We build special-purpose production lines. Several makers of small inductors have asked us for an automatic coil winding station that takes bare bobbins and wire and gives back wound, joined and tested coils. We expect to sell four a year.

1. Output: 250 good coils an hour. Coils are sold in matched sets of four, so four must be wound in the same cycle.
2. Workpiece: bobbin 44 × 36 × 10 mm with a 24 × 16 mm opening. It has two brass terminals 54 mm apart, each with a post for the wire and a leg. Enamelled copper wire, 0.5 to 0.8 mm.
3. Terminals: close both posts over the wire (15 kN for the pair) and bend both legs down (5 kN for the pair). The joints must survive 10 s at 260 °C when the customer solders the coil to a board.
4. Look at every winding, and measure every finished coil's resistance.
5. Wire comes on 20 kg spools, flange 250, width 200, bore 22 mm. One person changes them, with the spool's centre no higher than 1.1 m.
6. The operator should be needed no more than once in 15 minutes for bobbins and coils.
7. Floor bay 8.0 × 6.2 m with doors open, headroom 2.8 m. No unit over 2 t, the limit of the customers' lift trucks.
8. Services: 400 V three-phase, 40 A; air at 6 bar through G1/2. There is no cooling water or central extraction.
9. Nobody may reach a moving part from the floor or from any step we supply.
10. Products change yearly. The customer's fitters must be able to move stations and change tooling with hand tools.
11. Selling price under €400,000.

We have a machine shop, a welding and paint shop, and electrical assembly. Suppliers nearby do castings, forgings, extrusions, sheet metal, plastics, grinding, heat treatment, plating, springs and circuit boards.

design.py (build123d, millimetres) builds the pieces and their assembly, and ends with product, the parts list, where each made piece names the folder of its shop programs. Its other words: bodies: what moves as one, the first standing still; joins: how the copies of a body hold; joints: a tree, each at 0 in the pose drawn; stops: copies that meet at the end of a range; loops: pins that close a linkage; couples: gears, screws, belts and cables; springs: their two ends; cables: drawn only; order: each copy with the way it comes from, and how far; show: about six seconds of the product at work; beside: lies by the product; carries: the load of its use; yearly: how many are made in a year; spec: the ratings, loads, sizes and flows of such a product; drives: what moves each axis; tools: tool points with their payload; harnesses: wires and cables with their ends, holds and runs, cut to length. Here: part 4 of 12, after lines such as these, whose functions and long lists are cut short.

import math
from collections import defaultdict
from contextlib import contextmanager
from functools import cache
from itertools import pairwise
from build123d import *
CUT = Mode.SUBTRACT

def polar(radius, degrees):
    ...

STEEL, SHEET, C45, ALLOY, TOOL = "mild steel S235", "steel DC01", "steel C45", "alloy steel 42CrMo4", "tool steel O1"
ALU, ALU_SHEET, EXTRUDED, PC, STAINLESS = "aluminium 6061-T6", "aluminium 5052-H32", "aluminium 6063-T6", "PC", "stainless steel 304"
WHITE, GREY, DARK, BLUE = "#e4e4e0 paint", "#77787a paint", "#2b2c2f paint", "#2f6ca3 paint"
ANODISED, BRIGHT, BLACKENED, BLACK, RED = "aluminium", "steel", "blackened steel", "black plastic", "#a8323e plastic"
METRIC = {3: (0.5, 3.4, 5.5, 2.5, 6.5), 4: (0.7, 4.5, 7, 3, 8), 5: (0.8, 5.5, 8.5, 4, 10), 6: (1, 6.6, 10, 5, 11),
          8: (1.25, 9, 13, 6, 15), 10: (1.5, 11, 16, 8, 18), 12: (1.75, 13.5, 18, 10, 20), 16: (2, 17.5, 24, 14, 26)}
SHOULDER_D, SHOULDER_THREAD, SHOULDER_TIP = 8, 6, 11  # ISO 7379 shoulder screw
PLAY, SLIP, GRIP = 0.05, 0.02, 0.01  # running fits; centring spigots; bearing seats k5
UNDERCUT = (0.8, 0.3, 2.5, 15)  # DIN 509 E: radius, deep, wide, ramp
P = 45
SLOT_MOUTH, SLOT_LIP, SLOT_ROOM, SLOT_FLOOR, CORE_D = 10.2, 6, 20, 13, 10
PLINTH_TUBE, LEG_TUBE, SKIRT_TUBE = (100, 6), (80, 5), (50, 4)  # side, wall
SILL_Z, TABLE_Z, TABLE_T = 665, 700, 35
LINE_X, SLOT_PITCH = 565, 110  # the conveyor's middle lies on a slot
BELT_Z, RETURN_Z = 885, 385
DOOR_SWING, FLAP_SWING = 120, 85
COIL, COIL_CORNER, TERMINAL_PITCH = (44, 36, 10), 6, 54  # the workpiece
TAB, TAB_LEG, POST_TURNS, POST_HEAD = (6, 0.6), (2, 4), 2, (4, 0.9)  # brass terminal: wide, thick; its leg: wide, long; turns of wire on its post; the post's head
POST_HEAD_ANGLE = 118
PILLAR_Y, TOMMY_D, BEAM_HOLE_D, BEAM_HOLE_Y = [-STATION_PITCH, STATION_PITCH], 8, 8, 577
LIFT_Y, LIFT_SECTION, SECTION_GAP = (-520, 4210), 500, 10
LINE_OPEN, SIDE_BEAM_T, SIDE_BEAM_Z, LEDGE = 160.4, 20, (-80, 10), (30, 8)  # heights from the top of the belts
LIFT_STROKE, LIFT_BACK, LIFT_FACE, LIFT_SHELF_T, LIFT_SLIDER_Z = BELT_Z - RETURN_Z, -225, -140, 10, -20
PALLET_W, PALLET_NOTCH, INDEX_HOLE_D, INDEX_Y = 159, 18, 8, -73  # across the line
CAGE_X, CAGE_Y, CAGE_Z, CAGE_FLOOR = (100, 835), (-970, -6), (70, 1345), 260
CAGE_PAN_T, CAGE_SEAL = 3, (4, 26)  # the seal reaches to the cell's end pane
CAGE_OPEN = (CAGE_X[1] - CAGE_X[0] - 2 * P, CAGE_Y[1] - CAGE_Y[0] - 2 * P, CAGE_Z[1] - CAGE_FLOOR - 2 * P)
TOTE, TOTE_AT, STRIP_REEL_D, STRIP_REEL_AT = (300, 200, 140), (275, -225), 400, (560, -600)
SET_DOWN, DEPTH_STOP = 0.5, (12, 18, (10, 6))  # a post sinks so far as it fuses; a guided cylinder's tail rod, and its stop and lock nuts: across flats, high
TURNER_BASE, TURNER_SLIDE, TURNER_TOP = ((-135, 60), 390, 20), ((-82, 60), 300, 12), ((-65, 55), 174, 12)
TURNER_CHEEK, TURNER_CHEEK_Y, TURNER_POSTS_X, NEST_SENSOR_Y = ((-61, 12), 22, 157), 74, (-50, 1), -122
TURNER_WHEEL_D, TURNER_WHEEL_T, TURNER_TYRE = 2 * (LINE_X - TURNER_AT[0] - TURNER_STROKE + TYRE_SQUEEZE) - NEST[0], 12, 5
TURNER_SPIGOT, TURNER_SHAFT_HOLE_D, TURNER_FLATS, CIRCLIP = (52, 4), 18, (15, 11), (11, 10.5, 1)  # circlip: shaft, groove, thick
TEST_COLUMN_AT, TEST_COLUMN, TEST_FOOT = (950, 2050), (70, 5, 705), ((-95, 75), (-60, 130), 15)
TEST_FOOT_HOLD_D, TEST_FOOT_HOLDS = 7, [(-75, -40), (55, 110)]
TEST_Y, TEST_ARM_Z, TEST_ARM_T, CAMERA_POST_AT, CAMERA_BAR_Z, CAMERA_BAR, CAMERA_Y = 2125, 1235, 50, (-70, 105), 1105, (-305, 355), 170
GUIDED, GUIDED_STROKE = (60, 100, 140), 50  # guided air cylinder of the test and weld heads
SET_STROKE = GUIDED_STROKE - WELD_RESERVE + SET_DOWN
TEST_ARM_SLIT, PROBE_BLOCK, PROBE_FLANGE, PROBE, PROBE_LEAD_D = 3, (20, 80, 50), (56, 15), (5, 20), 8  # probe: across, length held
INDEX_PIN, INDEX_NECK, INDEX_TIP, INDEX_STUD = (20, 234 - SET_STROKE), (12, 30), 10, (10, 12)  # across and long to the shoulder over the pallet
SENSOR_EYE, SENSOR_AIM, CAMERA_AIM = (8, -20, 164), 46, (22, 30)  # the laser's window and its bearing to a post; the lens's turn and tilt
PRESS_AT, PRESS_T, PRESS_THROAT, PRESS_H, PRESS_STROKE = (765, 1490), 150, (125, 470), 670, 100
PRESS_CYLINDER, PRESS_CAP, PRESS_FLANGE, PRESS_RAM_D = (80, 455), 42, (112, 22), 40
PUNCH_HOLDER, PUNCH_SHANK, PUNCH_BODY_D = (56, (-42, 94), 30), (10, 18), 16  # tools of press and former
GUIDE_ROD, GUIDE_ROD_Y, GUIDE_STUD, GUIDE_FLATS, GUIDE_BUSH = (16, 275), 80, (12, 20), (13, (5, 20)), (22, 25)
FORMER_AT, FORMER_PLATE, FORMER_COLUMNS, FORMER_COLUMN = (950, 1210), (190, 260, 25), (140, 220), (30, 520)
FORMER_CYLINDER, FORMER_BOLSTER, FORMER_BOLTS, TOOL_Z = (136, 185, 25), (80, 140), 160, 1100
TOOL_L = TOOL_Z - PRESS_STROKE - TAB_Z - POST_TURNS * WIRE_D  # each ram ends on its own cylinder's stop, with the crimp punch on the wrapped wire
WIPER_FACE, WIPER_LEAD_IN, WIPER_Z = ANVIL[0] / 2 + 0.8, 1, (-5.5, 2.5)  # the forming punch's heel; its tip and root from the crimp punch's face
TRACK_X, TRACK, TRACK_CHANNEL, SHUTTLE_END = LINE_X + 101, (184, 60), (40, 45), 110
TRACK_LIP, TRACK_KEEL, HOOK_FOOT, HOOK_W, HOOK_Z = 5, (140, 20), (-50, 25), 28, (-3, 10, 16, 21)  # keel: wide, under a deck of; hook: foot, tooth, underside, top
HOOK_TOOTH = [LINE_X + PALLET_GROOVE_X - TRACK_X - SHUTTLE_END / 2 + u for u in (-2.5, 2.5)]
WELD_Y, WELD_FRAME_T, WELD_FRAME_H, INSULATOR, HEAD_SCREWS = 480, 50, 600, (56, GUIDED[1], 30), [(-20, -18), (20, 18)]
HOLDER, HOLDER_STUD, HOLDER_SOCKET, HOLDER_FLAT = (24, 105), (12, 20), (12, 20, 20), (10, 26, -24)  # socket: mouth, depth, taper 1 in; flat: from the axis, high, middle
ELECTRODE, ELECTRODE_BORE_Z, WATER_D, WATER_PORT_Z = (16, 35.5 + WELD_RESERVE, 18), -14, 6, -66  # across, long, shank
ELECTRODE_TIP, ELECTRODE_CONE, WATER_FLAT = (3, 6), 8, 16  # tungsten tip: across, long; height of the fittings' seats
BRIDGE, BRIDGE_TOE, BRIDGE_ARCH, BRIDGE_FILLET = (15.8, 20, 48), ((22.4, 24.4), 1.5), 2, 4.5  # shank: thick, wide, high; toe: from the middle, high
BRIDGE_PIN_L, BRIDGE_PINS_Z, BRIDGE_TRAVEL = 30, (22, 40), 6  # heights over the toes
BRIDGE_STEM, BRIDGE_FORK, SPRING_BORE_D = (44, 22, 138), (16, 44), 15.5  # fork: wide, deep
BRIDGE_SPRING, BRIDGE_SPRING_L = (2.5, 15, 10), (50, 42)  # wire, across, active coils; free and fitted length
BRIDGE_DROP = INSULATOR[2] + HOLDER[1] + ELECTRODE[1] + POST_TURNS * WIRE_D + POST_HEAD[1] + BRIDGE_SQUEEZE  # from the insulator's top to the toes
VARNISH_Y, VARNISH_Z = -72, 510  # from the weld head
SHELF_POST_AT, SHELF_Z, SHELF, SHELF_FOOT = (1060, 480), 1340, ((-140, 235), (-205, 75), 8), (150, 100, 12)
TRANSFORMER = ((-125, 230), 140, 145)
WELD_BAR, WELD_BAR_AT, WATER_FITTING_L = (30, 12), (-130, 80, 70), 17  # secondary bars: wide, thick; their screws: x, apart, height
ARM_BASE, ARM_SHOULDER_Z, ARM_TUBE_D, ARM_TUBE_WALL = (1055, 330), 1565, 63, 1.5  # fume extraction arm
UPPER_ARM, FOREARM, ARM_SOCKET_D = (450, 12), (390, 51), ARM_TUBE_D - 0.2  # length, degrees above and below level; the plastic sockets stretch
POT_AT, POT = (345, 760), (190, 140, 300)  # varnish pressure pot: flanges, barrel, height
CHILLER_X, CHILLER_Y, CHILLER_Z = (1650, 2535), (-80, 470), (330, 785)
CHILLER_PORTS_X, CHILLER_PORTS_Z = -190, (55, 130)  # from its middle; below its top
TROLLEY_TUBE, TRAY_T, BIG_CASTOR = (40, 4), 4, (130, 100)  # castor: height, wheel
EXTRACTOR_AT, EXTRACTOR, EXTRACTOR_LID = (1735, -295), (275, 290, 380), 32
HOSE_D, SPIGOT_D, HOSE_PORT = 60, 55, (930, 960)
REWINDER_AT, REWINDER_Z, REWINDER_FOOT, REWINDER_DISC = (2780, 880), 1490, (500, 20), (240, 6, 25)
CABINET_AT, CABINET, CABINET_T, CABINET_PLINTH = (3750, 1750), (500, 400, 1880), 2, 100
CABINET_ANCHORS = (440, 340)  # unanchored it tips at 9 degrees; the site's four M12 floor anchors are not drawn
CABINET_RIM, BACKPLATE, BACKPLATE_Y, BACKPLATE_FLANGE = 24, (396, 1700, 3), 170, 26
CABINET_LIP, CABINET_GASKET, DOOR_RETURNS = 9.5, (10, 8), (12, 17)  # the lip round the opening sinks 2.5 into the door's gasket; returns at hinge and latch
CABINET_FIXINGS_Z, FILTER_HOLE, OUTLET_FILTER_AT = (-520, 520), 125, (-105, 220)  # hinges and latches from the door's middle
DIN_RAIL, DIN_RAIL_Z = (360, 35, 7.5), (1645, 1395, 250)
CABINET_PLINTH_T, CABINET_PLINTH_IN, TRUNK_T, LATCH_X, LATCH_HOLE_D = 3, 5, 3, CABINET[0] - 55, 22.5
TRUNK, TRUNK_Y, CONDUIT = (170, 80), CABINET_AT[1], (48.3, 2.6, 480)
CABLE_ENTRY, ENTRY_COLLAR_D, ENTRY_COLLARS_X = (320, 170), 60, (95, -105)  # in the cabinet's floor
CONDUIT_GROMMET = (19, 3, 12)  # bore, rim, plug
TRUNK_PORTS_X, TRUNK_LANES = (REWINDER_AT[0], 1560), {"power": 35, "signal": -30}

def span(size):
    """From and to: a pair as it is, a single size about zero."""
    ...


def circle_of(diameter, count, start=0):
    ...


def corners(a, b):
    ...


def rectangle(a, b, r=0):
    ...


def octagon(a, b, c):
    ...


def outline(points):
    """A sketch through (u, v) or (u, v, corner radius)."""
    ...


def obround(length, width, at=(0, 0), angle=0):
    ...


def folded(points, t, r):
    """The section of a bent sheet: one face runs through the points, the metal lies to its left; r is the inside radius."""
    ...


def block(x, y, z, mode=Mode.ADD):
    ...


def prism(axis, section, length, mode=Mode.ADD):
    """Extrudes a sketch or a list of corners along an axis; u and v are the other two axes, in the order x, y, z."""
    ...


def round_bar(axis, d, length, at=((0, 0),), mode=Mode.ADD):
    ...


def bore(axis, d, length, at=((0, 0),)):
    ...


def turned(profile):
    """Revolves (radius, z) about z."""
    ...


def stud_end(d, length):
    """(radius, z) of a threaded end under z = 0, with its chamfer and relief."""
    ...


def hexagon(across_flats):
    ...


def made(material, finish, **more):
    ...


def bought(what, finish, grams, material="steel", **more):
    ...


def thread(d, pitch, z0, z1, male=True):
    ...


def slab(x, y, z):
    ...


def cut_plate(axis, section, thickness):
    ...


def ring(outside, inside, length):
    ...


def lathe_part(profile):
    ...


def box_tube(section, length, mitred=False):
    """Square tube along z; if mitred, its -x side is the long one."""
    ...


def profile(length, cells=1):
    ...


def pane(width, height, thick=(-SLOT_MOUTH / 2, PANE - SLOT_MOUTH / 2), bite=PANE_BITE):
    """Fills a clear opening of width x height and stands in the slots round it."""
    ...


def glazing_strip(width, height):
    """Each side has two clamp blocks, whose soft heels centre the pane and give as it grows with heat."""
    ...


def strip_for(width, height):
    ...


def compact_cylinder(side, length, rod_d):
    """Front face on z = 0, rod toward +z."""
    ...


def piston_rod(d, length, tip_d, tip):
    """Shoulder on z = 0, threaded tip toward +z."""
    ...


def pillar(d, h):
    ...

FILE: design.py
@made(PC, "clear")
def make_cage_front_pane():
    return pane(*CAGE_OPEN[::2])


@strip_for(*CAGE_OPEN[::2])
def make_cage_front_strip():
    return glazing_strip(*CAGE_OPEN[::2])


@made(ALU_SHEET, ANODISED)
def make_cage_top():
    return cut_plate("Z", rectangle(CAGE_OPEN[0] + 2 * P, CAGE_OPEN[1] + 2 * P, 4), (0, SLOT_LIP))


@made(ALU_SHEET, ANODISED)
def make_cage_floor():
    """Origin: under the middle of the lower rails."""
    (w, d), t = CAGE_OPEN[:2], (-CAGE_PAN_T, 0)
    with BuildPart() as p:
        block(w + 2 * P - 6, d - 2, t)
        block(w - 2, d + 2 * P - 6, t)
        prism("Z", Pos(LINE_X + LIFT_BACK - sum(CAGE_X) / 2, LIFT_Y[0] - sum(CAGE_Y) / 2) * outline(rectangle((-2, 66), 74, 4)), t, CUT)  # for the lift's cylinder
    return p.part


@bought("clip-in gap cover for slot 10, 26 high, 1.9 m, cut and joined as an arch", BLACK, 290, "PP")
def make_cage_seal():
    """Origin: on the cage's rear face, on its upper rail's slot."""
    (t, deep), w, low, leg = CAGE_SEAL, CAGE_OPEN[0] + P, SILL_Z + P + 4 - (CAGE_Z[1] - P / 2), SLOT_MOUTH / 2
    barbed = [(leg, 0), (leg, -SLOT_LIP), (leg + 0.5, -SLOT_LIP), (leg - 0.5, -SLOT_LIP - 3), (leg - 1.2, -SLOT_LIP - 3), (leg - 1.2, 0)]
    with BuildPart() as p:
        for wide, high in ((SLOT_MOUTH + 4, 2), (t, deep)):
            prism("Y", [q[:2] for q in folded([((wide - w) / 2, low), ((wide - w) / 2, -wide / 2), ((w - wide) / 2, -wide / 2), ((w - wide) / 2, low)], wide, 0)], (0, high))
        for x, side in corners(w, 2):
            prism("Z", [(x + side * u, v) for u, v in barbed], (low, 0))
    return p.part


def castor_fork(height, wheel):
    axle = (-0.4 * wheel, wheel / 2 - height)
    with BuildPart() as p:
        round_bar("Z", 12, (0, 20))
        round_bar("Z", 0.5 * wheel + 16, (-10, 0))
        prism("Y", [(-0.3 * wheel, -10), (0.3 * wheel, -10), (axle[0] + 10, axle[1] - 8), (axle[0] - 10, axle[1] - 8)], 0.3 * wheel + 10)
        block(2 * wheel, 0.3 * wheel + 4, (-height, -13), CUT)
        round_bar("Y", 8, 0.3 * wheel + 14, [axle])
    return p.part


def castor_wheel(height, wheel):
    axle = [(-0.4 * wheel, wheel / 2 - height)]
    with BuildPart() as p:
        round_bar("Y", wheel, 0.3 * wheel + 3.8, axle)
        bore("Y", 8.1, wheel, axle)
    return p.part


@bought("braked swivel castor 50, stem M12", "zinc steel", 110, threads=thread(12, 1.75, 0, 20))
def make_small_castor():
    return castor_fork(CAGE_Z[0], 50)


@bought("braked swivel castor 50, stem M12", "#3b3b3b plastic", 45, "PA6")
def make_small_castor_wheel():
    return castor_wheel(CAGE_Z[0], 50)


@bought("small load carrier 300 x 200 x 140", "#8f8f8b plastic", 570, "PP", prop=True)
def make_tote():
    w, d, h = TOTE
    with BuildPart() as p:
        prism("Z", rectangle(w - 20, d - 20, 8), (0, h))
        for z in (12, h - 42, h - 4):
            prism("Z", rectangle(w, d, 10), (z, z + 4))
        with GridLocations(w - 50, 0, 2, 1):
            block(4, d, (12, h))
        with GridLocations(0, d - 50, 1, 2):
            block(w, 4, (12, h))
        prism("Z", rectangle(w - 26, d - 26, 5), (3, h), CUT)
    return p.part


@bought("empty terminal strip reel 400", "#d8cd55 plastic", 600, "PS", prop=True)
def make_strip_reel():
    r = STRIP_REEL_D / 2
    return lathe_part([(12, 0), (r, 0), (r, 3), (60, 3), (60, 19), (r, 19), (r, 22), (12, 22)])


# ---------------------------------------------------------------- turning unit and test head

@made(STEEL, DARK)
def make_turner_base():
    x, w, t = TURNER_BASE
    with BuildPart() as p:
        prism("Z", octagon(x, w, 52), (0, t))
        block((x[0] - 50, x[0]), 56, (0, t))
    return p.part


@made(ALU, ANODISED)
def make_turner_slide():
    x, w, t = TURNER_SLIDE
    return cut_plate("Z", octagon(x, w, 45), (0, t))


@made(ALU, "#3a3a3c paint")
def make_turner_cheek():
    """Two square posts on one foot."""
    (front, back), t, h = TURNER_CHEEK
    return cut_plate("Y", [(front, 0), (back, 0), (back, h), (back - t, h), (back - t, 25, 10), (front + t, 25, 10), (front + t, h), (front, h)], t)


@made(ALU, ANODISED)
def make_turner_top():
    x, w, t = TURNER_TOP
    with BuildPart() as p:
        block(x, w, (0, t))
        bore("Z", TURNER_SPIGOT[0], (t - TURNER_SPIGOT[1], t))  # planetary 70 output
        bore("Z", TURNER_SHAFT_HOLE_D, (0, t))
    return p.part


TURNER_SERVO = "servo gear motor 400 V 400 W with planetary 70, 10:1, 11 N m"


@bought(TURNER_SERVO, "#26262a paint", 2400)
def make_turner_motor():
    with BuildPart() as p:
        prism("Z", octagon(64, 64, 5), (96, 286))
        for z in (108, 236):  # joints of the flange and the encoder's cap
            prism("Z", outline(rectangle(66, 66)) - outline(octagon(62, 62, 5)), (z, z + 1), CUT)
        block((-32, -31.5), 32, (114, 214), CUT)  # for the rating plate
        round_bar("Y", 26, (30, 50), [(u, 258) for u in span(30)])  # M23 sockets
    return p.part


@bought(TURNER_SERVO, ANODISED, 1500)
def make_turner_gearbox():
    with BuildPart() as p:
        turned([(8.03, -3), (25.98, -3), (25.98, 0), (35, 0), (35, 18), (34, 18), (34, 63), (0, 63), (0, 20), (8.03, 20)])
        block(70, 70, (63, 96))
    return p.part


@bought(TURNER_SERVO, BRIGHT, 70)
def make_turner_shaft():
    groove = -16 - TURNER_WHEEL_T
    with BuildPart() as p:
        round_bar("Z", 16, (-16, 19.9))
        prism("Z", obround(*TURNER_FLATS), (groove, -16))  # two flats drive the wheel
        round_bar("Z", CIRCLIP[1], (groove - 1.1, groove))  # DIN 471 groove
        round_bar("Z", CIRCLIP[0], (groove - 3, groove - 1.1))
    return p.part


@made("PA6 cast", "#2b2b2b plastic")
def make_turner_wheel():
    root, t = TURNER_WHEEL_D / 2 - TURNER_TYRE, TURNER_WHEEL_T
    rim, low, high = root + 3, (t - TURNER_TYRE) / 2, (t + TURNER_TYRE) / 2
    with BuildPart() as p:
        turned([(0, 0), (rim, 0), (rim, low), (root, low), (root, high), (rim, high), (rim, t), (0, t)])
        prism("Z", obround(*(size + PLAY for size in TURNER_FLATS)), (0, t), CUT)
    return p.part


@bought("circlip DIN 471 for a shaft of 11", BLACKENED, 0.6, "spring steel", flexible=True)
def make_turner_circlip():
    d, groove, t = CIRCLIP
    with BuildPart() as p:
        round_bar("Z", groove + 3.6, (-t, 0))
        round_bar("Z", 3.6, (-t, 0), [(u, 6.8) for u in span(5)])
        bore("Z", 1.5, (-t, 0), [(u, 7) for u in span(5)])
        bore("Z", groove, (-t, 0))
        block(1.2, (0, d), (-t, 0), CUT)
    return p.part


@bought("round polyurethane friction ring 100 x 5", "black rubber", 8, "rubber PU")
def make_turner_tyre():
    with BuildPart() as p:
        Torus((TURNER_WHEEL_D - TURNER_TYRE) / 2, TURNER_TYRE / 2)
    return p.part


@bought("compact air cylinder 32 x 60, ISO 21287, with a stud in its M8 rod thread", ANODISED, 380, "aluminium")
def make_turner_cylinder():
    barrel = compact_cylinder(48, 104, 12)
    with BuildPart() as p:
        add(barrel)
        block((-34, -20), 48, (-92, 0))  # foot
        cap_screws = corners(32.5, 32.5)
        bore("Z", 10, (-104, -101), cap_screws)
        round_bar("Z", 9, (-103.5, -101), cap_screws)
        bore("Z", 5, (-104, -99), cap_screws)
    return p.part


@bought("compact air cylinder 32 x 60, ISO 21287, with a stud in its M8 rod thread", "chrome", 85, threads=thread(8, 1.25, 0, 12))
def make_turner_rod():
    return piston_rod(12, 90, 8, 12)


@bought("laser sensor 24 V on a stalk M12, finds the coil's terminals", "#1c1c1e paint", 420, "aluminium", threads=thread(12, 1.75, 0, -11))
def make_nest_sensor():
    with BuildPart() as p:
        turned([(0, -11), (6, -11), (6, 0), (15, 0), (15, 115), (0, 115)])
        round_bar("X", 64, (-45, 16), [(0, 135)])
        chamfer(p.faces().sort_by(Axis.X)[0].edges(), 8)
        with Locations(Pos(*SENSOR_EYE) * Rot(0, 0, SENSOR_AIM)):  # fed forward, it looks over beam and nest at the terminals' posts
            round_bar("X", 14, 24)
    return p.part


@made(STEEL, "nickel")
def make_test_foot():
    with BuildPart() as p:
        prism("Z", rectangle(*TEST_FOOT[:2], 10), (0, TEST_FOOT[2]))
        bore("Z", 30, (0, TEST_FOOT[2]))
        bore("Z", TEST_FOOT_HOLD_D, (0, TEST_FOOT[2]), TEST_FOOT_HOLDS)  # for the screws that hold it on the mill
    return p.part


@made(STEEL, "nickel")
def make_test_column():
    d, wall, h = TEST_COLUMN
    return ring(d, d - 2 * wall, (0, h))


def unslit_test_arm():
    r, x, y = TEST_COLUMN[0] / 2, LINE_X + GUIDED[0] / 2 - TEST_COLUMN_AT[0], TEST_Y - TEST_COLUMN_AT[1]
    with BuildPart() as p:
        prism("Z", [(r + 30, -25), (r + 30, 25), (r - 5, r + 14), (-60, r + 14, 20), (x + 30, y + 45), (x, y + 45), (x, y - 45), (-45, -r - 14), (r - 5, -r - 14)], TEST_ARM_T)
        bore("Z", 2 * (r + SLIP), TEST_ARM_T)
    return p.part


@made(ALU, "#3f6aa5 paint")
def make_test_arm():
    """A slit collar round the test column, with its screw across the slit on the +x side."""
    arm = unslit_test_arm()
    with BuildPart() as p:
        add(arm)
        block((0, TEST_COLUMN[0]), TEST_ARM_SLIT, TEST_ARM_T, CUT)
    return p.part


@made(EXTRUDED, ANODISED)
def make_camera_post():
    return profile(CAMERA_BAR_Z - P / 2 - TABLE_Z - TEST_FOOT[2])


@made(EXTRUDED, ANODISED)
def make_camera_bar():
    return profile(CAMERA_BAR[1] - CAMERA_BAR[0])

@bought("vision camera with swivel lens head, power over Ethernet, 48 V 5 W", "#1c1c1e paint", 260, "aluminium")
def make_camera():
    with BuildPart() as p:
        prism("X", rectangle(50, (-55, 22), 4), (-32, 0))
        with Locations(Pos(-40, 0, -30) * Rot(0, 0, CAMERA_AIM[0]) * Rot(0, -CAMERA_AIM[1], 0)):  # looks at the coil on the turner
            Sphere(19)
            round_bar("X", 34, (-38, 0))
    return p.part


GUIDED_CYLINDER = "guided air cylinder 40 x 50 with pilot check valve and stroke adjuster"


@bought(GUIDED_CYLINDER, ANODISED, 1700, "aluminium")
def make_guided_cylinder():
    with BuildPart() as p:
        prism("Z", octagon(*GUIDED[:2], 3), (0, GUIDED[2]))
        bore("Z", 16 + PLAY, (0, GUIDED[2] - 5), [(0, -36), (0, 0), (0, 36)])
        bore("Z", DEPTH_STOP[0] + PLAY, (0, GUIDED[2]))
    return p.part


@bought(GUIDED_CYLINDER, "chrome", 890)
def make_guided_yoke():
    """The two nuts on its tail rod are locked together and land on the barrel. On the welder they limit the set-down, and are reset when the tips are dressed."""
    (d, flats, nuts), z = DEPTH_STOP, GUIDED[2] + SET_STROKE
    with BuildPart() as p:
        block(GUIDED[0] - 4, GUIDED[1], (-15, -2))
        round_bar("Z", 16, (-2, GUIDED[2] - 15), [(0, -36), (0, 0), (0, 36)])
        round_bar("Z", d, (0, GUIDED[2] + GUIDED_STROKE + sum(nuts) + 2))
        prism("Z", hexagon(flats), (z, z + nuts[0]))
        prism("Z", Rot(0, 0, 30) * outline(hexagon(flats)), (z + nuts[0], z + sum(nuts)))
    return p.part


@made(C45, BLACKENED, threads=thread(INDEX_STUD[0], METRIC[INDEX_STUD[0]][0], -3, -INDEX_STUD[1]))
def make_index_pin():
    """Holds the pallet against the turner's tyre, and in the camera's field."""
    (d, length), (neck, high), r = INDEX_PIN, INDEX_NECK, (INDEX_HOLE_D - PLAY) / 2
    tip = [(r, length), (r, length + INDEX_TIP - 4), (r - 2, length + INDEX_TIP), (0, length + INDEX_TIP)]
    with BuildPart() as p:
        turned(stud_end(*INDEX_STUD) + [(d / 2, 0), (d / 2, length - high - 4), (neck / 2, length - high), (neck / 2, length)] + tip)
        bore("Y", TOMMY_D, d, [(0, 20)])
    return p.part


@made("phenolic laminate", "#7a4a26 plastic")
def make_probe_block():
    (t, w, h), (d, held) = PROBE_BLOCK, PROBE
    with BuildPart() as p:
        block(t, w, (-h, 0))
        block(PROBE_FLANGE[0], w, (-PROBE_FLANGE[1], 0))
        bore("Z", d, (-h, held - h), [(0, v) for v in span(TERMINAL_PITCH)])
        bore("X", PROBE_LEAD_D, t, [(v, held - h) for v in span(TERMINAL_PITCH)])  # for the probes' leads
    return p.part


@bought("four-wire spring probe 5 x 58", "gold", 6, "brass C360")
def make_test_probe():
    r = PROBE[0] / 2 + 0.04
    return lathe_part([(0, PROBE[1]), (r, PROBE[1]), (r, 0), (3.5, 0), (3.5, -2), (2.5, -2), (2.5, -20), (1.5, -20), (1.5, -36), (0, -38)])


# ---------------------------------------------------------------- crimping press and terminal former

def track(stroke):
    length, (w, h) = (0, stroke + SHUTTLE_END + 20), TRACK
    with BuildPart() as p:
        block(length, w, (-TRACK_KEEL[1], TRACK_LIP))
        block(length, TRACK_KEEL[0], (-h, 0))
        block(length, LINE_OPEN, (0, TRACK_LIP), CUT)
        block(length, TRACK_CHANNEL[0], (-TRACK_CHANNEL[1], 0), CUT)
    return p.part


def shuttle_barrel(stroke):
    with BuildPart() as p:
        block((0, stroke + SHUTTLE_END), 32, (0, 30))
        bore("X", 16, (24, stroke + SHUTTLE_END - 24), [(0, 14)])
        block((24, stroke + SHUTTLE_END - 24), 6, (14, 30), CUT)
    return p.part


def shuttle_slider():
    with BuildPart() as p:
        block(60, 30, (30.5, 42))
        block(60, 6 - PLAY, (14, 30.5))
        round_bar("X", 16 - PLAY, 60, [(0, 14)])
    return p.part


@made(ALLOY, BLACKENED)
def make_press_track():
    return track(PRESS_AT[0] - LINE_X)


@bought("rodless air cylinder 16 x 200", ANODISED, 450, "aluminium")
def make_press_shuttle():
    return shuttle_barrel(PRESS_AT[0] - LINE_X)


@bought("rodless air cylinder 16 x 200", ANODISED, 80, "aluminium")
def make_press_shuttle_slider():
    return shuttle_slider()


@made(ALLOY, BLACKENED)
def make_former_track():
    return track(FORMER_AT[0] - LINE_X)


@bought("rodless air cylinder 16 x 385", ANODISED, 700, "aluminium")
def make_former_shuttle():
    return shuttle_barrel(FORMER_AT[0] - LINE_X)


@bought("rodless air cylinder 16 x 385", ANODISED, 80, "aluminium")
def make_former_shuttle_slider():
    return shuttle_slider()


@made(C45, "#8c2a30 paint")
def make_shuttle_hook():
    (heel, end), (tip, back), (foot, tooth, under, top) = HOOK_FOOT, HOOK_TOOTH, HOOK_Z
    return cut_plate("Y", [(end, foot), (end, top), (tip, top), (tip, tooth), (back, tooth), (back, under), (heel, under), (heel, foot)], HOOK_W)


def press_throat(stock=0):
    """(y, z) round the frame's throat, from the head to the table."""
    low, high = PRESS_THROAT[0] + stock, PRESS_THROAT[1] - stock
    return [(-75, high), (105 - stock, high, 12), (105 - stock, low, 12), (-95, low)]


def press_side(stock=0):
    """The frame from the side; stock stands on the faces that are machined."""
    return [(-135, -stock), (230, -stock), (230, 25), (190, 25, 10), (190, PRESS_H + stock), (-75, PRESS_H + stock), *press_throat(stock), (-95, 25, 10), (-135, 25)]


@made(STEEL, DARK)
def make_press_frame():
    head = (PRESS_THROAT[1], PRESS_H)
    with BuildPart() as p:
        prism("X", press_side(), PRESS_T)
        bore("Z", PRESS_RAM_D + 2, head)
        bore("Z", GUIDE_BUSH[0], head, [(0, GUIDE_ROD_Y)])
    return p.part


PRESS_DRIVE = "air-over-oil press cylinder 20 kN at 6 bar, stroke 100, power stroke 6, with pilot check valve"


@bought(PRESS_DRIVE, "#2c6f66 paint", 11600)
def make_press_cylinder():
    (w, h), (flange, foot) = PRESS_CYLINDER, PRESS_FLANGE
    with BuildPart() as p:
        prism("Z", octagon(w + 8, flange + 8, 8), (0, foot))
        prism("Z", octagon(w, w, 14), (foot, h - PRESS_CAP))
        round_bar("Z", 10, (foot, h - PRESS_CAP), corners(w - 12, w - 12))  # tie rods
        prism("Z", octagon(w + 6, w + 6, 7), (h - PRESS_CAP, h))
        round_bar("Z", 12, (h, h + 5), corners(w - 12, w - 12))  # their nuts
        bore("Z", PRESS_RAM_D + PLAY, (0, 150))
    return p.part


@bought(PRESS_DRIVE, "chrome", 3800, threads=thread(16, 2, 0, 22))
def make_press_ram():
    return piston_rod(PRESS_RAM_D, TABLE_Z + PRESS_H - TOOL_Z + 140, 16, 22)


@made(C45, BLACKENED)
def make_punch_holder():
    w, y, t = PUNCH_HOLDER
    with BuildPart() as p:
        prism("Z", octagon(w, y, 12), (-t, 0))
        bore("Z", PUNCH_SHANK[0], (-t, 0), [(0, v) for v in span(TERMINAL_PITCH)])
    return p.part


@made(C45, "chrome", threads=thread(GUIDE_STUD[0], METRIC[GUIDE_STUD[0]][0], -4, -GUIDE_STUD[1]))
def make_ram_guide_rod():
    """Keeps the punch holder from turning."""
    (d, length), (across, z) = GUIDE_ROD, GUIDE_FLATS
    r = (d - PLAY) / 2
    with BuildPart() as p:
        turned(stud_end(*GUIDE_STUD) + [(r, 0), (r, length - 1), (r - 1, length), (0, length)])
        with GridLocations(across + 4, 0, 2, 1):
            block(4, d, z, CUT)
    return p.part


@bought("oiled sintered bronze bush 16 x 22 x 25", "bronze", 32, "sintered bronze")
def make_ram_guide_bush():
    return ring(GUIDE_BUSH[0] + 0.06, GUIDE_ROD[0], (0, GUIDE_BUSH[1]))


def press_tool(tip):
    """A round punch whose shank is pressed into the holder up to its shoulder; tip is (radius, height) from the crimp punch's face."""
    (d, held), end = PUNCH_SHANK, PUNCH_HOLDER[2] - TOOL_L
    r, (radius, deep, wide, ramp) = d / 2 + SLIP, UNDERCUT
    shank = [(0, held), (r - 0.5, held), (r, held - 2), (r, wide), (r - deep, wide - deep / math.tan(math.radians(ramp))), (r - deep, 0, radius)]
    return lathe_part(shank + [(PUNCH_BODY_D / 2, 0)] + [(u, end + z) for u, z in tip])


@made(TOOL, BRIGHT)
def make_crimp_punch():
    """Its hollow cone upsets the terminal's post over the wrapped wire."""
    r = POST_HEAD[0] / 2
    return press_tool([(PUNCH_BODY_D / 2, 14), (r + 1.5, 2), (r + 1.5, 0), (r, 0), (0, r / math.tan(math.radians(POST_HEAD_ANGLE / 2)))])


@made(TOOL, BRIGHT)
def make_forming_punch():
    """Its heel wipes the terminal's leg down over the anvil."""
    (tip, root), r = (PUNCH_HOLDER[2] - TOOL_L + z for z in WIPER_Z), PUNCH_BODY_D / 2
    blank = press_tool([(r, WIPER_Z[0]), (0, WIPER_Z[0])])
    with BuildPart() as p:
        add(blank)
        prism("X", [(-r, root), (WIPER_FACE, root), (WIPER_FACE, tip + WIPER_LEAD_IN), (WIPER_FACE + WIPER_LEAD_IN, tip), (-r, tip)], PUNCH_BODY_D, CUT)
    return p.part


@bought("press control valve 5/2 with silencers, 24 V", "#8e9296 paint", 900, "aluminium")
def make_press_valve():
    with BuildPart() as p:
        block(130, (0, 45), 50)
        block(200, (5, 40), 36)
        round_bar("Z", 20, (-65, -25), [(-28, 22), (28, 22)])
        prism("Y", outline(rectangle(132, 52)) - outline(rectangle(128, 48)), (41, 42), CUT)  # joint of the cover
        cover_screws = corners(118, 38)
        bore("Y", 6.5, (42.5, 45), cover_screws)
        round_bar("Y", 5.5, (42.5, 44.5), cover_screws)
        bore("Y", 2.5, (43, 45), cover_screws)
    return p.part


@bought("precision air regulator G1/4 with pressure switch", "#ddd9cc plastic", 420, "aluminium")
def make_press_regulator():
    with BuildPart() as p:
        block((0, 56), 56, 60)
        round_bar("Z", 34, (30, 70), [(28, 0)])
        round_bar("Z", 40, (70, 88), [(28, 0)])
        block((56, 88), (-28, 4), 32)
    return p.part


@made(STEEL, DARK)
def make_former_base():
    return slab(*FORMER_PLATE[:2], (0, FORMER_PLATE[2]))


@made(STEEL, DARK)
def make_former_bolster():
    return slab(*FORMER_BOLSTER, (0, BELT_Z - TRACK[1] - TABLE_Z - FORMER_PLATE[2]))


@made(C45, BLACKENED, threads=thread(16, 2, -4, -22))
def make_former_column():
    return pillar(*FORMER_COLUMN)


@made(STEEL, DARK)
def make_former_crown():
    with BuildPart() as p:
        block(*FORMER_PLATE[:2], (0, FORMER_PLATE[2]))
        bore("Z", FORMER_CYLINDER[2] + 5, (0, FORMER_PLATE[2]))
        bore("Z", GUIDE_BUSH[0], (0, FORMER_PLATE[2]), [(0, GUIDE_ROD_Y)])
    return p.part


@bought("compact air cylinder 125 x 100, ISO 21287, with pilot check valve", ANODISED, 5600, "aluminium")
def make_former_cylinder():
    barrel = compact_cylinder(*FORMER_CYLINDER)
    side, length, _ = FORMER_CYLINDER
    with BuildPart() as p:
        add(barrel)
        for z in (-35, 45 - length):  # joints of the end caps
            with BuildSketch(Plane.XY.offset(z)):
                Rectangle(side, side)
                RectangleRounded(side - 2, side - 2, 14, mode=CUT)
            extrude(amount=1.5, mode=CUT)
    return p.part


@bought("compact air cylinder 125 x 100, ISO 21287, with pilot check valve", "chrome", 1250, threads=thread(16, 2, 0, 22))
def make_former_rod():
    return piston_rod(FORMER_CYLINDER[2], 320, 16, 22)


# ---------------------------------------------------------------- welding station

def weld_frame_side():
    """(x, z) from the middle of the line, on the table."""
    face, back, h = GUIDED[0] / 2, 2 * SLOT_PITCH, WELD_FRAME_H
    return [(back - 20, 0), (back + 130, 0), (back + 130, 25), (back + 88, 25, 8), (back + 88, h - 60), (back + 30, h), (face, h), (face, h - 140),
            (back + 22, h - 170, 20), (back + 22, 25, 8), (back - 20, 25)]


@made(ALU, "#3a3a3c paint")
def make_weld_frame():
    return cut_plate("Y", weld_frame_side(), WELD_FRAME_T)


@made("phenolic laminate", "#7a4a26 plastic")
def make_electrode_insulator():
    """The fork at the end of its stem guides the weld bridge, and holds its spring."""
    (wide, deep), tip = BRIDGE_FORK, -INSULATOR[2] - BRIDGE_STEM[2]
    with BuildPart() as p:
        block(*INSULATOR[:2], (-INSULATOR[2], 0))
        block(*BRIDGE_STEM[:2], (tip, 0))
        block(wide, BRIDGE_STEM[1], (tip, tip + deep), CUT)
        bore("Z", SPRING_BORE_D, (tip, BRIDGE[2] + BRIDGE_SPRING_L[1] - BRIDGE_DROP))
    return p.part


@made("spring steel", BRIGHT)
def make_bridge_spring():
    """20 N/mm: it presses each toe on with 105 N while the current flows."""
    wire, across, _ = BRIDGE_SPRING
    return ring(across, across - 2 * wire, (0, BRIDGE_SPRING_L[1]))


@made("copper", "copper")
def make_weld_bridge():
    """Its toes land on the two brass tabs, between bobbin and posts, before the electrodes touch. The current goes down one post, over the bridge
    and up the other, and spares the winding. Its shoulders slope away under the electrodes' cones. Origin: between the toes."""
    (t, w, h), ((heel, tip), toe), (low, high) = BRIDGE, BRIDGE_TOE, BRIDGE_PINS_Z
    half = [(heel - BRIDGE_ARCH, BRIDGE_ARCH, BRIDGE_FILLET), (heel, 0), (tip, 0), (tip, toe), (w / 2, toe + tip - w / 2, BRIDGE_FILLET), (w / 2, h)]
    with BuildPart() as p:
        prism("X", half + [(-y, *rest) for y, *rest in half[::-1]], t)
        prism("X", obround(high - low + BRIDGE_TRAVEL + SHOULDER_D, SHOULDER_D + PLAY, (0, (low + high - BRIDGE_TRAVEL) / 2), 90), t, CUT)
    return p.part


@made("copper", "copper", threads=thread(HOLDER_STUD[0], METRIC[HOLDER_STUD[0]][0], 4, HOLDER_STUD[1]))
def make_electrode_holder():
    """The welding cable's lug lies on the flat; water runs across the bore that reaches down into the electrode."""
    (d, length), (mouth, deep, taper), (flat, high, z) = HOLDER, HOLDER_SOCKET, HOLDER_FLAT
    socket = [(mouth / 2, -length), ((mouth - deep / taper) / 2, deep - length), (WATER_D / 2, deep - length), (WATER_D / 2, WATER_PORT_Z + WATER_D), (0, WATER_PORT_Z + WATER_D)]
    with BuildPart() as p:
        turned([(r, -v) for r, v in stud_end(*HOLDER_STUD)] + [(d / 2, 0), (d / 2, 1 - length), (d / 2 - 1, -length)] + socket)
        with Locations((0, 0, z)):
            block((flat, d / 2), d, high, CUT)
        with Locations((0, 0, WATER_PORT_Z)), PolarLocations(0, 2):  # the fittings' washers seal on these
            block((flat, d / 2), d, WATER_FLAT, CUT)
    return p.part


@bought("push-in fitting M5 for hose 6", "nickel", 5, "brass C360", threads=thread(5, 0.8, 0, -4))
def make_water_fitting():
    with BuildPart() as p:
        turned([(1.2, -4), (2.5, -4), (2.5, 0), (5, 0), (5, WATER_FITTING_L), (3, WATER_FITTING_L), (3, 3), (1.2, 3)])
        prism("Z", hexagon(11), (0, 3))
        bore("Z", 2.4, (0, 3))
    return p.part


@bought("fusing electrode, CuCrZr with a tungsten tip 3 x 6, taper 12", "copper", 65, "copper")
def make_electrode():
    """The tip glows, burns off the enamel and fuses the wire to its post."""
    (d, length, shank), (mouth, _, taper), (tip, high) = ELECTRODE, HOLDER_SOCKET, ELECTRODE_TIP
    r, water = mouth / 2 + SLIP, WATER_D / 2
    return lathe_part([(0, -length), (tip / 2, -length), (tip / 2, high - length), (d / 2, high + ELECTRODE_CONE - length), (d / 2, 0), (r, 0),
                       (r - shank / taper / 2, shank), (water, shank), (water, ELECTRODE_BORE_Z), (0, ELECTRODE_BORE_Z)])


@bought("varnish jet valve 24 V with lance and bracket", ANODISED, 480, "aluminium")
def make_varnish_valve():
    """Origin: on the lance's axis. It seals the welded terminals as the pallet leaves."""
    face = -WELD_FRAME_T / 2 - VARNISH_Y
    with BuildPart() as p:
        prism("Z", [(0, -6), (46, -6), (46, face - 6), (100, face - 6), (100, face), (38, face), (38, 6), (0, 6)], 40)
        turned([(0, 40), (14, 40), (14, -60), (4, -70), (4, -245), (1, -260), (0, -260)])
    return p.part


@made(STEEL, GREY)
def make_shelf_foot():
    return slab(*SHELF_FOOT[:2], (0, SHELF_FOOT[2]))


@made(STEEL, GREY)
def make_shelf_post():
    return box_tube(SKIRT_TUBE, SHELF_Z - SHELF[2] - TABLE_Z - SHELF_FOOT[2])


@made(STEEL, WHITE)
def make_shelf():
    x, y, t = SHELF
    with BuildPart() as p:
        prism("Z", rectangle(x, y, 8), (-t, 0))
        bore("Z", HOSE_D + 4, (-t, 0), [(ARM_BASE[0] - SHELF_POST_AT[0], ARM_BASE[1] - SHELF_POST_AT[1])])
    return p.part


@bought("water-cooled welding transformer 500 V 1 kHz, 25 kVA", "#8e2a3c paint", 24000)
def make_weld_transformer():
    x, d, h = TRANSFORMER
    with BuildPart() as p:
        prism("X", rectangle(d, (0, h), 5), (x[0] + 18, x[1] - 18))
        block(x, d - 20, (0, 6))
        with GridLocations(0, WELD_BAR_AT[1], 1, 2):
            block((WELD_BAR_AT[0] - WELD_BAR[0] / 2, 0), WELD_BAR[0], (WELD_BAR_AT[2] - WELD_BAR[1], WELD_BAR_AT[2]))
    return p.part


def arm_joint(side):
    """One half of a friction joint: a drum about z, on one side of z = 0, with a socket along x."""
    with BuildPart() as p:
        turned([(0, 0.2 * side), (48, 0.2 * side), (48, 46 * side, 16), (14, 46 * side), (14, 58 * side), (0, 58 * side)])
        round_bar("X", ARM_TUBE_D + 14, (50, 135))
        block((0, 60), 56, (0.2 * side, 24 * side))
        bore("X", ARM_SOCKET_D, (95, 135))
    return p.part


ARM_JOINT = "extraction arm 63, joint with torque hinge"


@bought(ARM_JOINT, RED, 520, "PP")
def make_arm_base():
    low = SHELF_Z - ARM_SHOULDER_Z
    with BuildPart() as p:
        turned([(0, -0.2), (48, -0.2), (48, -46, 16), (14, -46), (14, -58), (0, -58)])
        round_bar("Y", ARM_TUBE_D + 14, (low, -50))
        block(56, (-60, 0), (-24, -0.2))
        round_bar("Y", 108, (low, low + 6))
        round_bar("Y", SPIGOT_D, (low - 45, low))
        bore("Y", HOSE_D - 14, (low - 45, -65))
    return p.part


@bought(ARM_JOINT, RED, 300, "PP")
def make_arm_joint_outer():
    return arm_joint(1)


@bought(ARM_JOINT, RED, 300, "PP")
def make_arm_elbow_inner():
    return arm_joint(-1)


@made(EXTRUDED, "#dcd8cc paint")
def make_upper_arm_tube():
    return ring(ARM_TUBE_D, ARM_TUBE_D - 2 * ARM_TUBE_WALL, (0, UPPER_ARM[0] - 190))


@made(EXTRUDED, "#dcd8cc paint")
def make_forearm_tube():
    return ring(ARM_TUBE_D, ARM_TUBE_D - 2 * ARM_TUBE_WALL, (0, FOREARM[0] - 95))


@bought("extraction arm 63, suction nozzle", RED, 150, "PP")
def make_arm_nozzle():
    r = ARM_SOCKET_D / 2
    return lathe_part([(r, -40), (r + 7, -40), (r + 7, 20), (55, 70), (52, 70), (r - 2, 20), (r - 2, 0), (r, 0)])


@bought("varnish pressure pot 4 l, 6 bar, with regulator and relief valve", "#17171a paint", 5200, "aluminium")
def make_pressure_pot():
    flange, barrel, h = POT
    with BuildPart() as p:
        turned([(0, 0), (flange / 2, 0), (flange / 2, 22), (barrel / 2, 22), (barrel / 2, h - 30), (flange / 2, h - 30), (flange / 2, h), (0, h)])
        round_bar("Z", 10, (22, h + 14), circle_of(flange - 26, 3, 60))
        round_bar("Z", 42, (h + 14, h + 30), circle_of(flange - 26, 3, 60))
        round_bar("Z", 16, (h, h + 35))
    return p.part


# ---------------------------------------------------------------- chiller, fume extractor and rewinder

CHILLER_UNIT = "water chiller 400 V 1.2 kW, 2.5 kW of cooling, tank 30 l, with flow switch"
CHILLER_SIZE = tuple(b - a for a, b in (CHILLER_X, CHILLER_Y, CHILLER_Z))


@bought(CHILLER_UNIT, "#d9d5c4 paint", 78000)
def make_chiller():
    w, d, h = CHILLER_SIZE
    with BuildPart() as p:
        prism("Z", rectangle(w, d, 12), (0, h))
        prism("Z", outline(rectangle(w + 2, d + 2)) - outline(rectangle(w - 3, d - 3, 10.5)), (h - 14, h - 12), CUT)  # joint of the lid
        block((-w / 2, 3 - w / 2), d - 60, (130, h - 15), CUT)
        block(24, (-d / 2, 3 - d / 2), (140, h - 45), CUT)
        round_bar("Y", 26, (-d / 2 - 14, 0), [(CHILLER_PORTS_X, h - z) for z in CHILLER_PORTS_Z])  # water ports
    return p.part


@bought(CHILLER_UNIT, "#2a2a2a paint", 600)
def make_chiller_grille():
    w, d, h = CHILLER_SIZE
    with BuildPart() as p:
        block((0, 3), d - 60, (130, h - 15))
        with Locations(*[(0, 0, z) for z in range(145, h - 20, 20)]):
            block((-3, 0), d - 80, 8)
    return p.part


@bought(CHILLER_UNIT, "#1d1f22 plastic", 45, "PC")
def make_chiller_level_glass():
    return slab(24, (-4, 3), (140, CHILLER_SIZE[2] - 45))


@bought(CHILLER_UNIT, "#b02328 plastic", 35, "PP")
def make_chiller_cap():
    return lathe_part([(0, 0), (30, 0), (30, 18, 4), (0, 18)])


@made(STEEL, WHITE)
def make_trolley_tray():
    w, d, _ = CHILLER_SIZE
    return cut_plate("X", folded([(d / 2, -70), (d / 2, 0), (-d / 2, 0), (-d / 2, -70)], TRAY_T, TRAY_T), w)


@made(STEEL, WHITE)
def make_trolley_leg():
    return slab(TROLLEY_TUBE[0], TROLLEY_TUBE[0], (0, CHILLER_Z[0] - 4 - BIG_CASTOR[0]))


@bought("braked swivel castor 100, stem M12", "zinc steel", 450, threads=thread(12, 1.75, 0, 20))
def make_big_castor():
    return castor_fork(*BIG_CASTOR)


@bought("braked swivel castor 100, stem M12", "#3b3b3b plastic", 260, "PA6")
def make_big_castor_wheel():
    return castor_wheel(*BIG_CASTOR)


EXTRACTOR_UNIT = "fume extractor 230 V 250 W, 200 m3/h, with filter"


@bought(EXTRACTOR_UNIT, WHITE, 12500)
def make_extractor():
    w, d, h = EXTRACTOR
    with BuildPart() as p:
        prism("Z", rectangle(w, d, 8), (10, h))
        block(w - 24, d - 24, (0, 10))
    return p.part


@bought(EXTRACTOR_UNIT, "#a02860 paint", 2400)
def make_extractor_lid():
    w, d, _ = EXTRACTOR
    with BuildPart() as p:
        prism("Z", rectangle(w + 20, d + 20, 10), (0, EXTRACTOR_LID))
        round_bar("Z", 64, (EXTRACTOR_LID, EXTRACTOR_LID + 45), [(35, 20)])  # speed knob
        round_bar("Z", 90, (EXTRACTOR_LID, EXTRACTOR_LID + 20), [(-75, 40)])
        round_bar("Z", SPIGOT_D, (EXTRACTOR_LID, EXTRACTOR_LID + 55), [(-75, 40)])
    return p.part


@bought("flexible suction hose 60, 2.6 m", "#6f6f6c plastic", 1100, "TPU")
def make_suction_hose():
    """From under the arm's base, out through the end pane, to the extractor."""
    (x, y), (u, w) = ARM_BASE, HOSE_PORT
    inlet = (EXTRACTOR_AT[0] - 75, EXTRACTOR_AT[1] + 40)
    points = [(x, y, SHELF_Z - 10), (x, y, w), (u, 190, w), (u, -120, w), (1115, -120, w - 40), (1105, -130, 420), (1290, -150, 420), (1440, -200, 590),
              (*inlet, 590), (*inlet, EXTRACTOR[2] + EXTRACTOR_LID + 20)]
    with BuildPart() as p:
        with BuildLine() as way:
            FilletPolyline(*[Vector(q) - Vector(points[0]) for q in points], radius=70)
        with BuildSketch():
            Circle(HOSE_D / 2)
            Circle(HOSE_D / 2 - 4, mode=CUT)
        sweep(path=way.line)
    return p.part


@made(STEEL, DARK)
def make_rewinder_foot():
    side, t = REWINDER_FOOT
    with BuildPart() as p:
        prism("Z", rectangle(side, side, 20), (0, t))
        bore("Z", 18, (0, t), corners(side - 60, side - 60))  # for the site's M16 floor anchors
    return p.part


@made(STEEL, DARK)
def make_rewinder_post():
    return box_tube(TROLLEY_TUBE, REWINDER_Z - 45 - REWINDER_FOOT[1])


REWINDER_DRIVE = "torque gear motor 230 V 25 W, 2 N m, 30 rpm"


@bought(REWINDER_DRIVE, "#1f4c8f paint", 3200)
def make_rewinder_motor():
    with BuildPart() as p:
        turned([(0, -260), (55, -260, 10), (55, -90), (42, -90), (42, 0), (8.03, 0), (8.03, -30), (0, -30)])
        block((-110, 0), 40, (-51, -45))  # mounting lug
    return p.part


@bought(REWINDER_DRIVE, BLACKENED, 420)
def make_rewinder_shaft():
    return lathe_part([(0, -29.9), (8, -29.9), (8, 2), (14, 2), (14, 8), (10, 8), (10, 230), (0, 230)])


@made("acetal (POM)", "white plastic")
def make_rewinder_disc():
    d, t, hub = REWINDER_DISC
    return lathe_part([(10.5, 0), (d / 2, 0), (d / 2, t), (25, t, 3), (25, hub), (10 - PLAY, hub), (10 - PLAY, 2)])


# ---------------------------------------------------------------- control cabinet and services

@made(SHEET, WHITE)
def make_cabinet_shell():
    w, d, h = CABINET
    lip = w / 2 - CABINET_RIM + CABINET_T
    half = [(lip, -d / 2 - CABINET_LIP), (lip, -d / 2), (w / 2, -d / 2), (w / 2, d / 2)]
    with BuildPart() as p:
        prism("Z", folded(half + [(-x, y) for x, y in half[::-1]], CABINET_T, CABINET_T), (0, h))
        with Locations((-w / 2, -40, h - 130), (w / 2, *OUTLET_FILTER_AT)):
            block(4 * CABINET_T, FILTER_HOLE, FILTER_HOLE, CUT)  # filter fan and outlet filter
        bore("X", 22.5, (-w / 2, 0), [(-40, h - 340)])  # 22 hole for the main switch
    return p.part


def cabinet_plan():
    """The outline of roof and floor: their front edges complete the lip round the door's opening."""
    (w, d, _), r = CABINET, 2 * CABINET_T
    lip = w / 2 - CABINET_RIM + CABINET_T
    half = [(lip, -d / 2 - CABINET_LIP), (lip, -d / 2, CABINET_T), (w / 2, -d / 2, r), (w / 2, d / 2, r)]
    return half + [(-x, *rest) for x, *rest in half[::-1]]


@made(SHEET, WHITE)
def make_cabinet_roof():
    with BuildPart() as p:
        prism("Z", cabinet_plan(), (0, CABINET_T))
        bore("Z", 40, (0, CABINET_T), [(0, -130)])
    return p.part


@made(SHEET, WHITE)
def make_cabinet_floor():
    with BuildPart() as p:
        prism("Z", cabinet_plan(), (-CABINET_T, 0))
        prism("Z", rectangle(*CABLE_ENTRY, 10), (-CABINET_T, 0), CUT)
        bore("Z", METRIC[12][1], (-CABINET_T, 0), corners(*CABINET_ANCHORS))
    return p.part


@made(SHEET, GREY)
def make_cabinet_plinth():
    w, d, _ = (n - 2 * CABINET_PLINTH_IN for n in CABINET)
    with BuildPart() as p:
        prism("Z", folded([(-w / 2, d / 2), (-w / 2, -d / 2), (w / 2, -d / 2), (w / 2, d / 2)], CABINET_PLINTH_T, CABINET_PLINTH_T), (0, CABINET_PLINTH - CABINET_T))
        prism("X", rectangle(TRUNK[0] - 10, (6, TRUNK[1] - 4), 5), (-w / 2, 0), CUT)  # for the cables in the floor trunk
    return p.part


@made(SHEET, GREY)
def make_cabinet_plinth_back():
    return cut_plate("Y", rectangle(CABINET[0] - 2 * CABINET_PLINTH_IN, (0, CABINET_PLINTH - CABINET_T)), (0, CABINET_PLINTH_T))


@bought("snap-in cable entry plate 320 x 170, split, with two sealing collars", "#8a8c8e plastic", 240, "PP")
def make_cable_entry():
    (w, d), t = CABLE_ENTRY, CABINET_T
    barbed = [(d / 2 - 0.1, 0), (d / 2 - 0.1, -t), (d / 2 + 0.5, -t), (d / 2 - 0.5, -t - 6), (d / 2 - 1.5, -t - 6), (d / 2 - 1.5, 0)]
    with BuildPart() as p:
        prism("Z", rectangle(w + 16, d + 16, 12), (0, 3))
        for side in (-1, 1):
            prism("X", [(side * u, v) for u, v in barbed], w - 20)
        bore("Z", ENTRY_COLLAR_D, (0, 3), list(zip(ENTRY_COLLARS_X, TRUNK_LANES.values())))
    return p.part


@made(STEEL, "#cfd0d0 paint")
def make_supply_conduit():
    d, wall, h = CONDUIT
    return ring(d, d - 2 * wall, (0, h))


@bought("sealing grommet for tube 48.3 and cable 18", "#8a8c8e plastic", 25, "rubber EPDM")
def make_conduit_grommet():
    (d, wall, _), (cable, rim, plug) = CONDUIT, CONDUIT_GROMMET
    tight = d / 2 - wall + 0.3
    return lathe_part([(cable / 2, -plug), (tight - 2.5, -plug), (tight, 3 - plug), (tight, 0), (d / 2, 0), (d / 2, rim, 1), (cable / 2, rim, 1)])


@made(SHEET, WHITE)
def make_cabinet_door():
    """Origin: on the hinge axis. The return at the latches meets the rim, and limits the gasket's squeeze."""
    (w, _, h), (hinged, latched) = CABINET, DOOR_RETURNS
    with BuildPart() as p:
        prism("Z", folded([(6, hinged), (6, 0), (w - 10, 0), (w - 10, latched)], CABINET_T, CABINET_T), h + 16)
        bore("Y", LATCH_HOLE_D, (0, CABINET_T), [(LATCH_X, z) for z in CABINET_FIXINGS_Z])
    return p.part


@bought("self-adhesive door gasket 10 x 8, soft closed-cell foam, 4.7 m", "black rubber", 45, "foam")
def make_cabinet_gasket():
    wide, t = CABINET_GASKET
    across, high = CABINET[0] - 2 * CABINET_RIM + CABINET_T, CABINET[2] + CABINET_T
    with BuildPart() as p:
        block(across + wide, (0, t), high + wide)
        block(across - wide, (0, t), high - wide, CUT)
    return p.part


CABINET_LOCK = "snap-in quarter-turn cabinet lock with detent, square key 8"


@bought(CABINET_LOCK, BLACK, 20, "PA6-GF30")
def make_cabinet_lock():
    r = LATCH_HOLE_D / 2
    return lathe_part([(7, 5), (14, 5, 2), (14, 0), (r - 0.1, 0), (r - 0.1, -CABINET_T), (r + 0.5, -CABINET_T), (r - 0.5, -8), (r - 0.5, -19), (7, -19)])


@bought(CABINET_LOCK, "zinc steel", 35)
def make_cabinet_lock_cam():
    with BuildPart() as p:
        round_bar("Z", 14 - PLAY, (-19.1, -3))
        block(8, 8, (-3, 4))
        prism("Z", obround(46, 19, (13.5, 0)), (-23, -19.1))
        for side in (-1, 1):  # ramps draw the door onto its gasket
            prism("X", [(side * 2.5, -19.1), (side * 9.5, -19.1), (side * 9.5, -22.1)], (12, 37), CUT)
    return p.part


@bought("weld-on cabinet hinge 12 x 80, 120 degrees", "zinc steel", 45)
def make_cabinet_hinge():
    with BuildPart() as p:
        round_bar("Z", 6, 80)
        block((-3, 9), (15, 17), 80)  # welding foot
        for z in ((-40, -15), (15, 40)):
            round_bar("Z", 11, z)
            block(6, (0, 17), z)
            prism("Z", [(0, 0), polar(16, -DOOR_SWING), polar(16, -DOOR_SWING - 40)], z)  # ends the swing
    return p.part


@bought("weld-on cabinet hinge 12 x 80, 120 degrees", "zinc steel", 30)
def make_cabinet_hinge_cap():
    with BuildPart() as p:
        round_bar("Z", 11, 29.8)
        block((0, 6), (0, 10), 29.8)
        bore("Z", 6.1, 30)
    return p.part


@made("galvanised steel DX51D", "zinc steel")
def make_backplate():
    w, h, t = BACKPLATE
    back = CABINET[1] / 2 - CABINET_T - BACKPLATE_Y
    return cut_plate("Z", folded([(-w / 2 - BACKPLATE_FLANGE, back - t), (-w / 2, back - t), (-w / 2, 0), (w / 2, 0), (w / 2, back - t), (w / 2 + BACKPLATE_FLANGE, back - t)], t, t), h)


@bought("DIN rail 35 x 7.5, 360 long", "zinc steel", 130)
def make_din_rail():
    length, w, h = DIN_RAIL
    half = [(0, 13.5), (1 - h, 13.5), (1 - h, w / 2), (-h, w / 2), (-h, 12.5), (-1, 12.5)]
    return cut_plate("X", half + [(u, -v) for u, v in half[::-1]], length)


def rail_device(widths, height, depth):
    """Devices side by side that hook behind a DIN rail's lips."""
    _, w, h = DIN_RAIL
    with BuildPart() as p:
        block((0, sum(widths)), (-0.7 * depth, -4), height)
        for k, width in enumerate(widths):
            block((sum(widths[:k]) + 0.5, sum(widths[:k]) + width - 0.5), (-depth, -0.7 * depth), 0.55 * height)
        block((0, sum(widths)), (-h, 1 - h), w, CUT)
        block((0, sum(widths)), (-h, 0), 28, CUT)
    return p.part


@bought("circuit breakers 3 x 3-pole 400 V and 1-pole 230 V, with rail clip", "#d5d5d0 plastic", 1300, "PA6")
def make_breakers():
    return rail_device((54, 54, 54, 18), 90, 75)


@bought("two safety contactors 400 V 32 A, coil 24 V, with rail clip", "#55585c plastic", 900, "PA6")
def make_contactors():
    return rail_device((45, 45), 85, 105)


@bought("power supply 400 V to 24 V 480 W, with rail clip", ANODISED, 1200, "aluminium")
def make_power_supply():
    return rail_device((65,), 125, 130)


@bought("two-channel safety relay 24 V, with rail clip", "#e2c21c plastic", 300, "PA6")
def make_safety_relay():
    return rail_device((45,), 100, 115)


@bought("safety PLC 24 V with fieldbus and I/O, with rail clip", "#3d4650 plastic", 1100, "PC")
def make_controller():
    return rail_device((70, 35, 35), 145, 130)
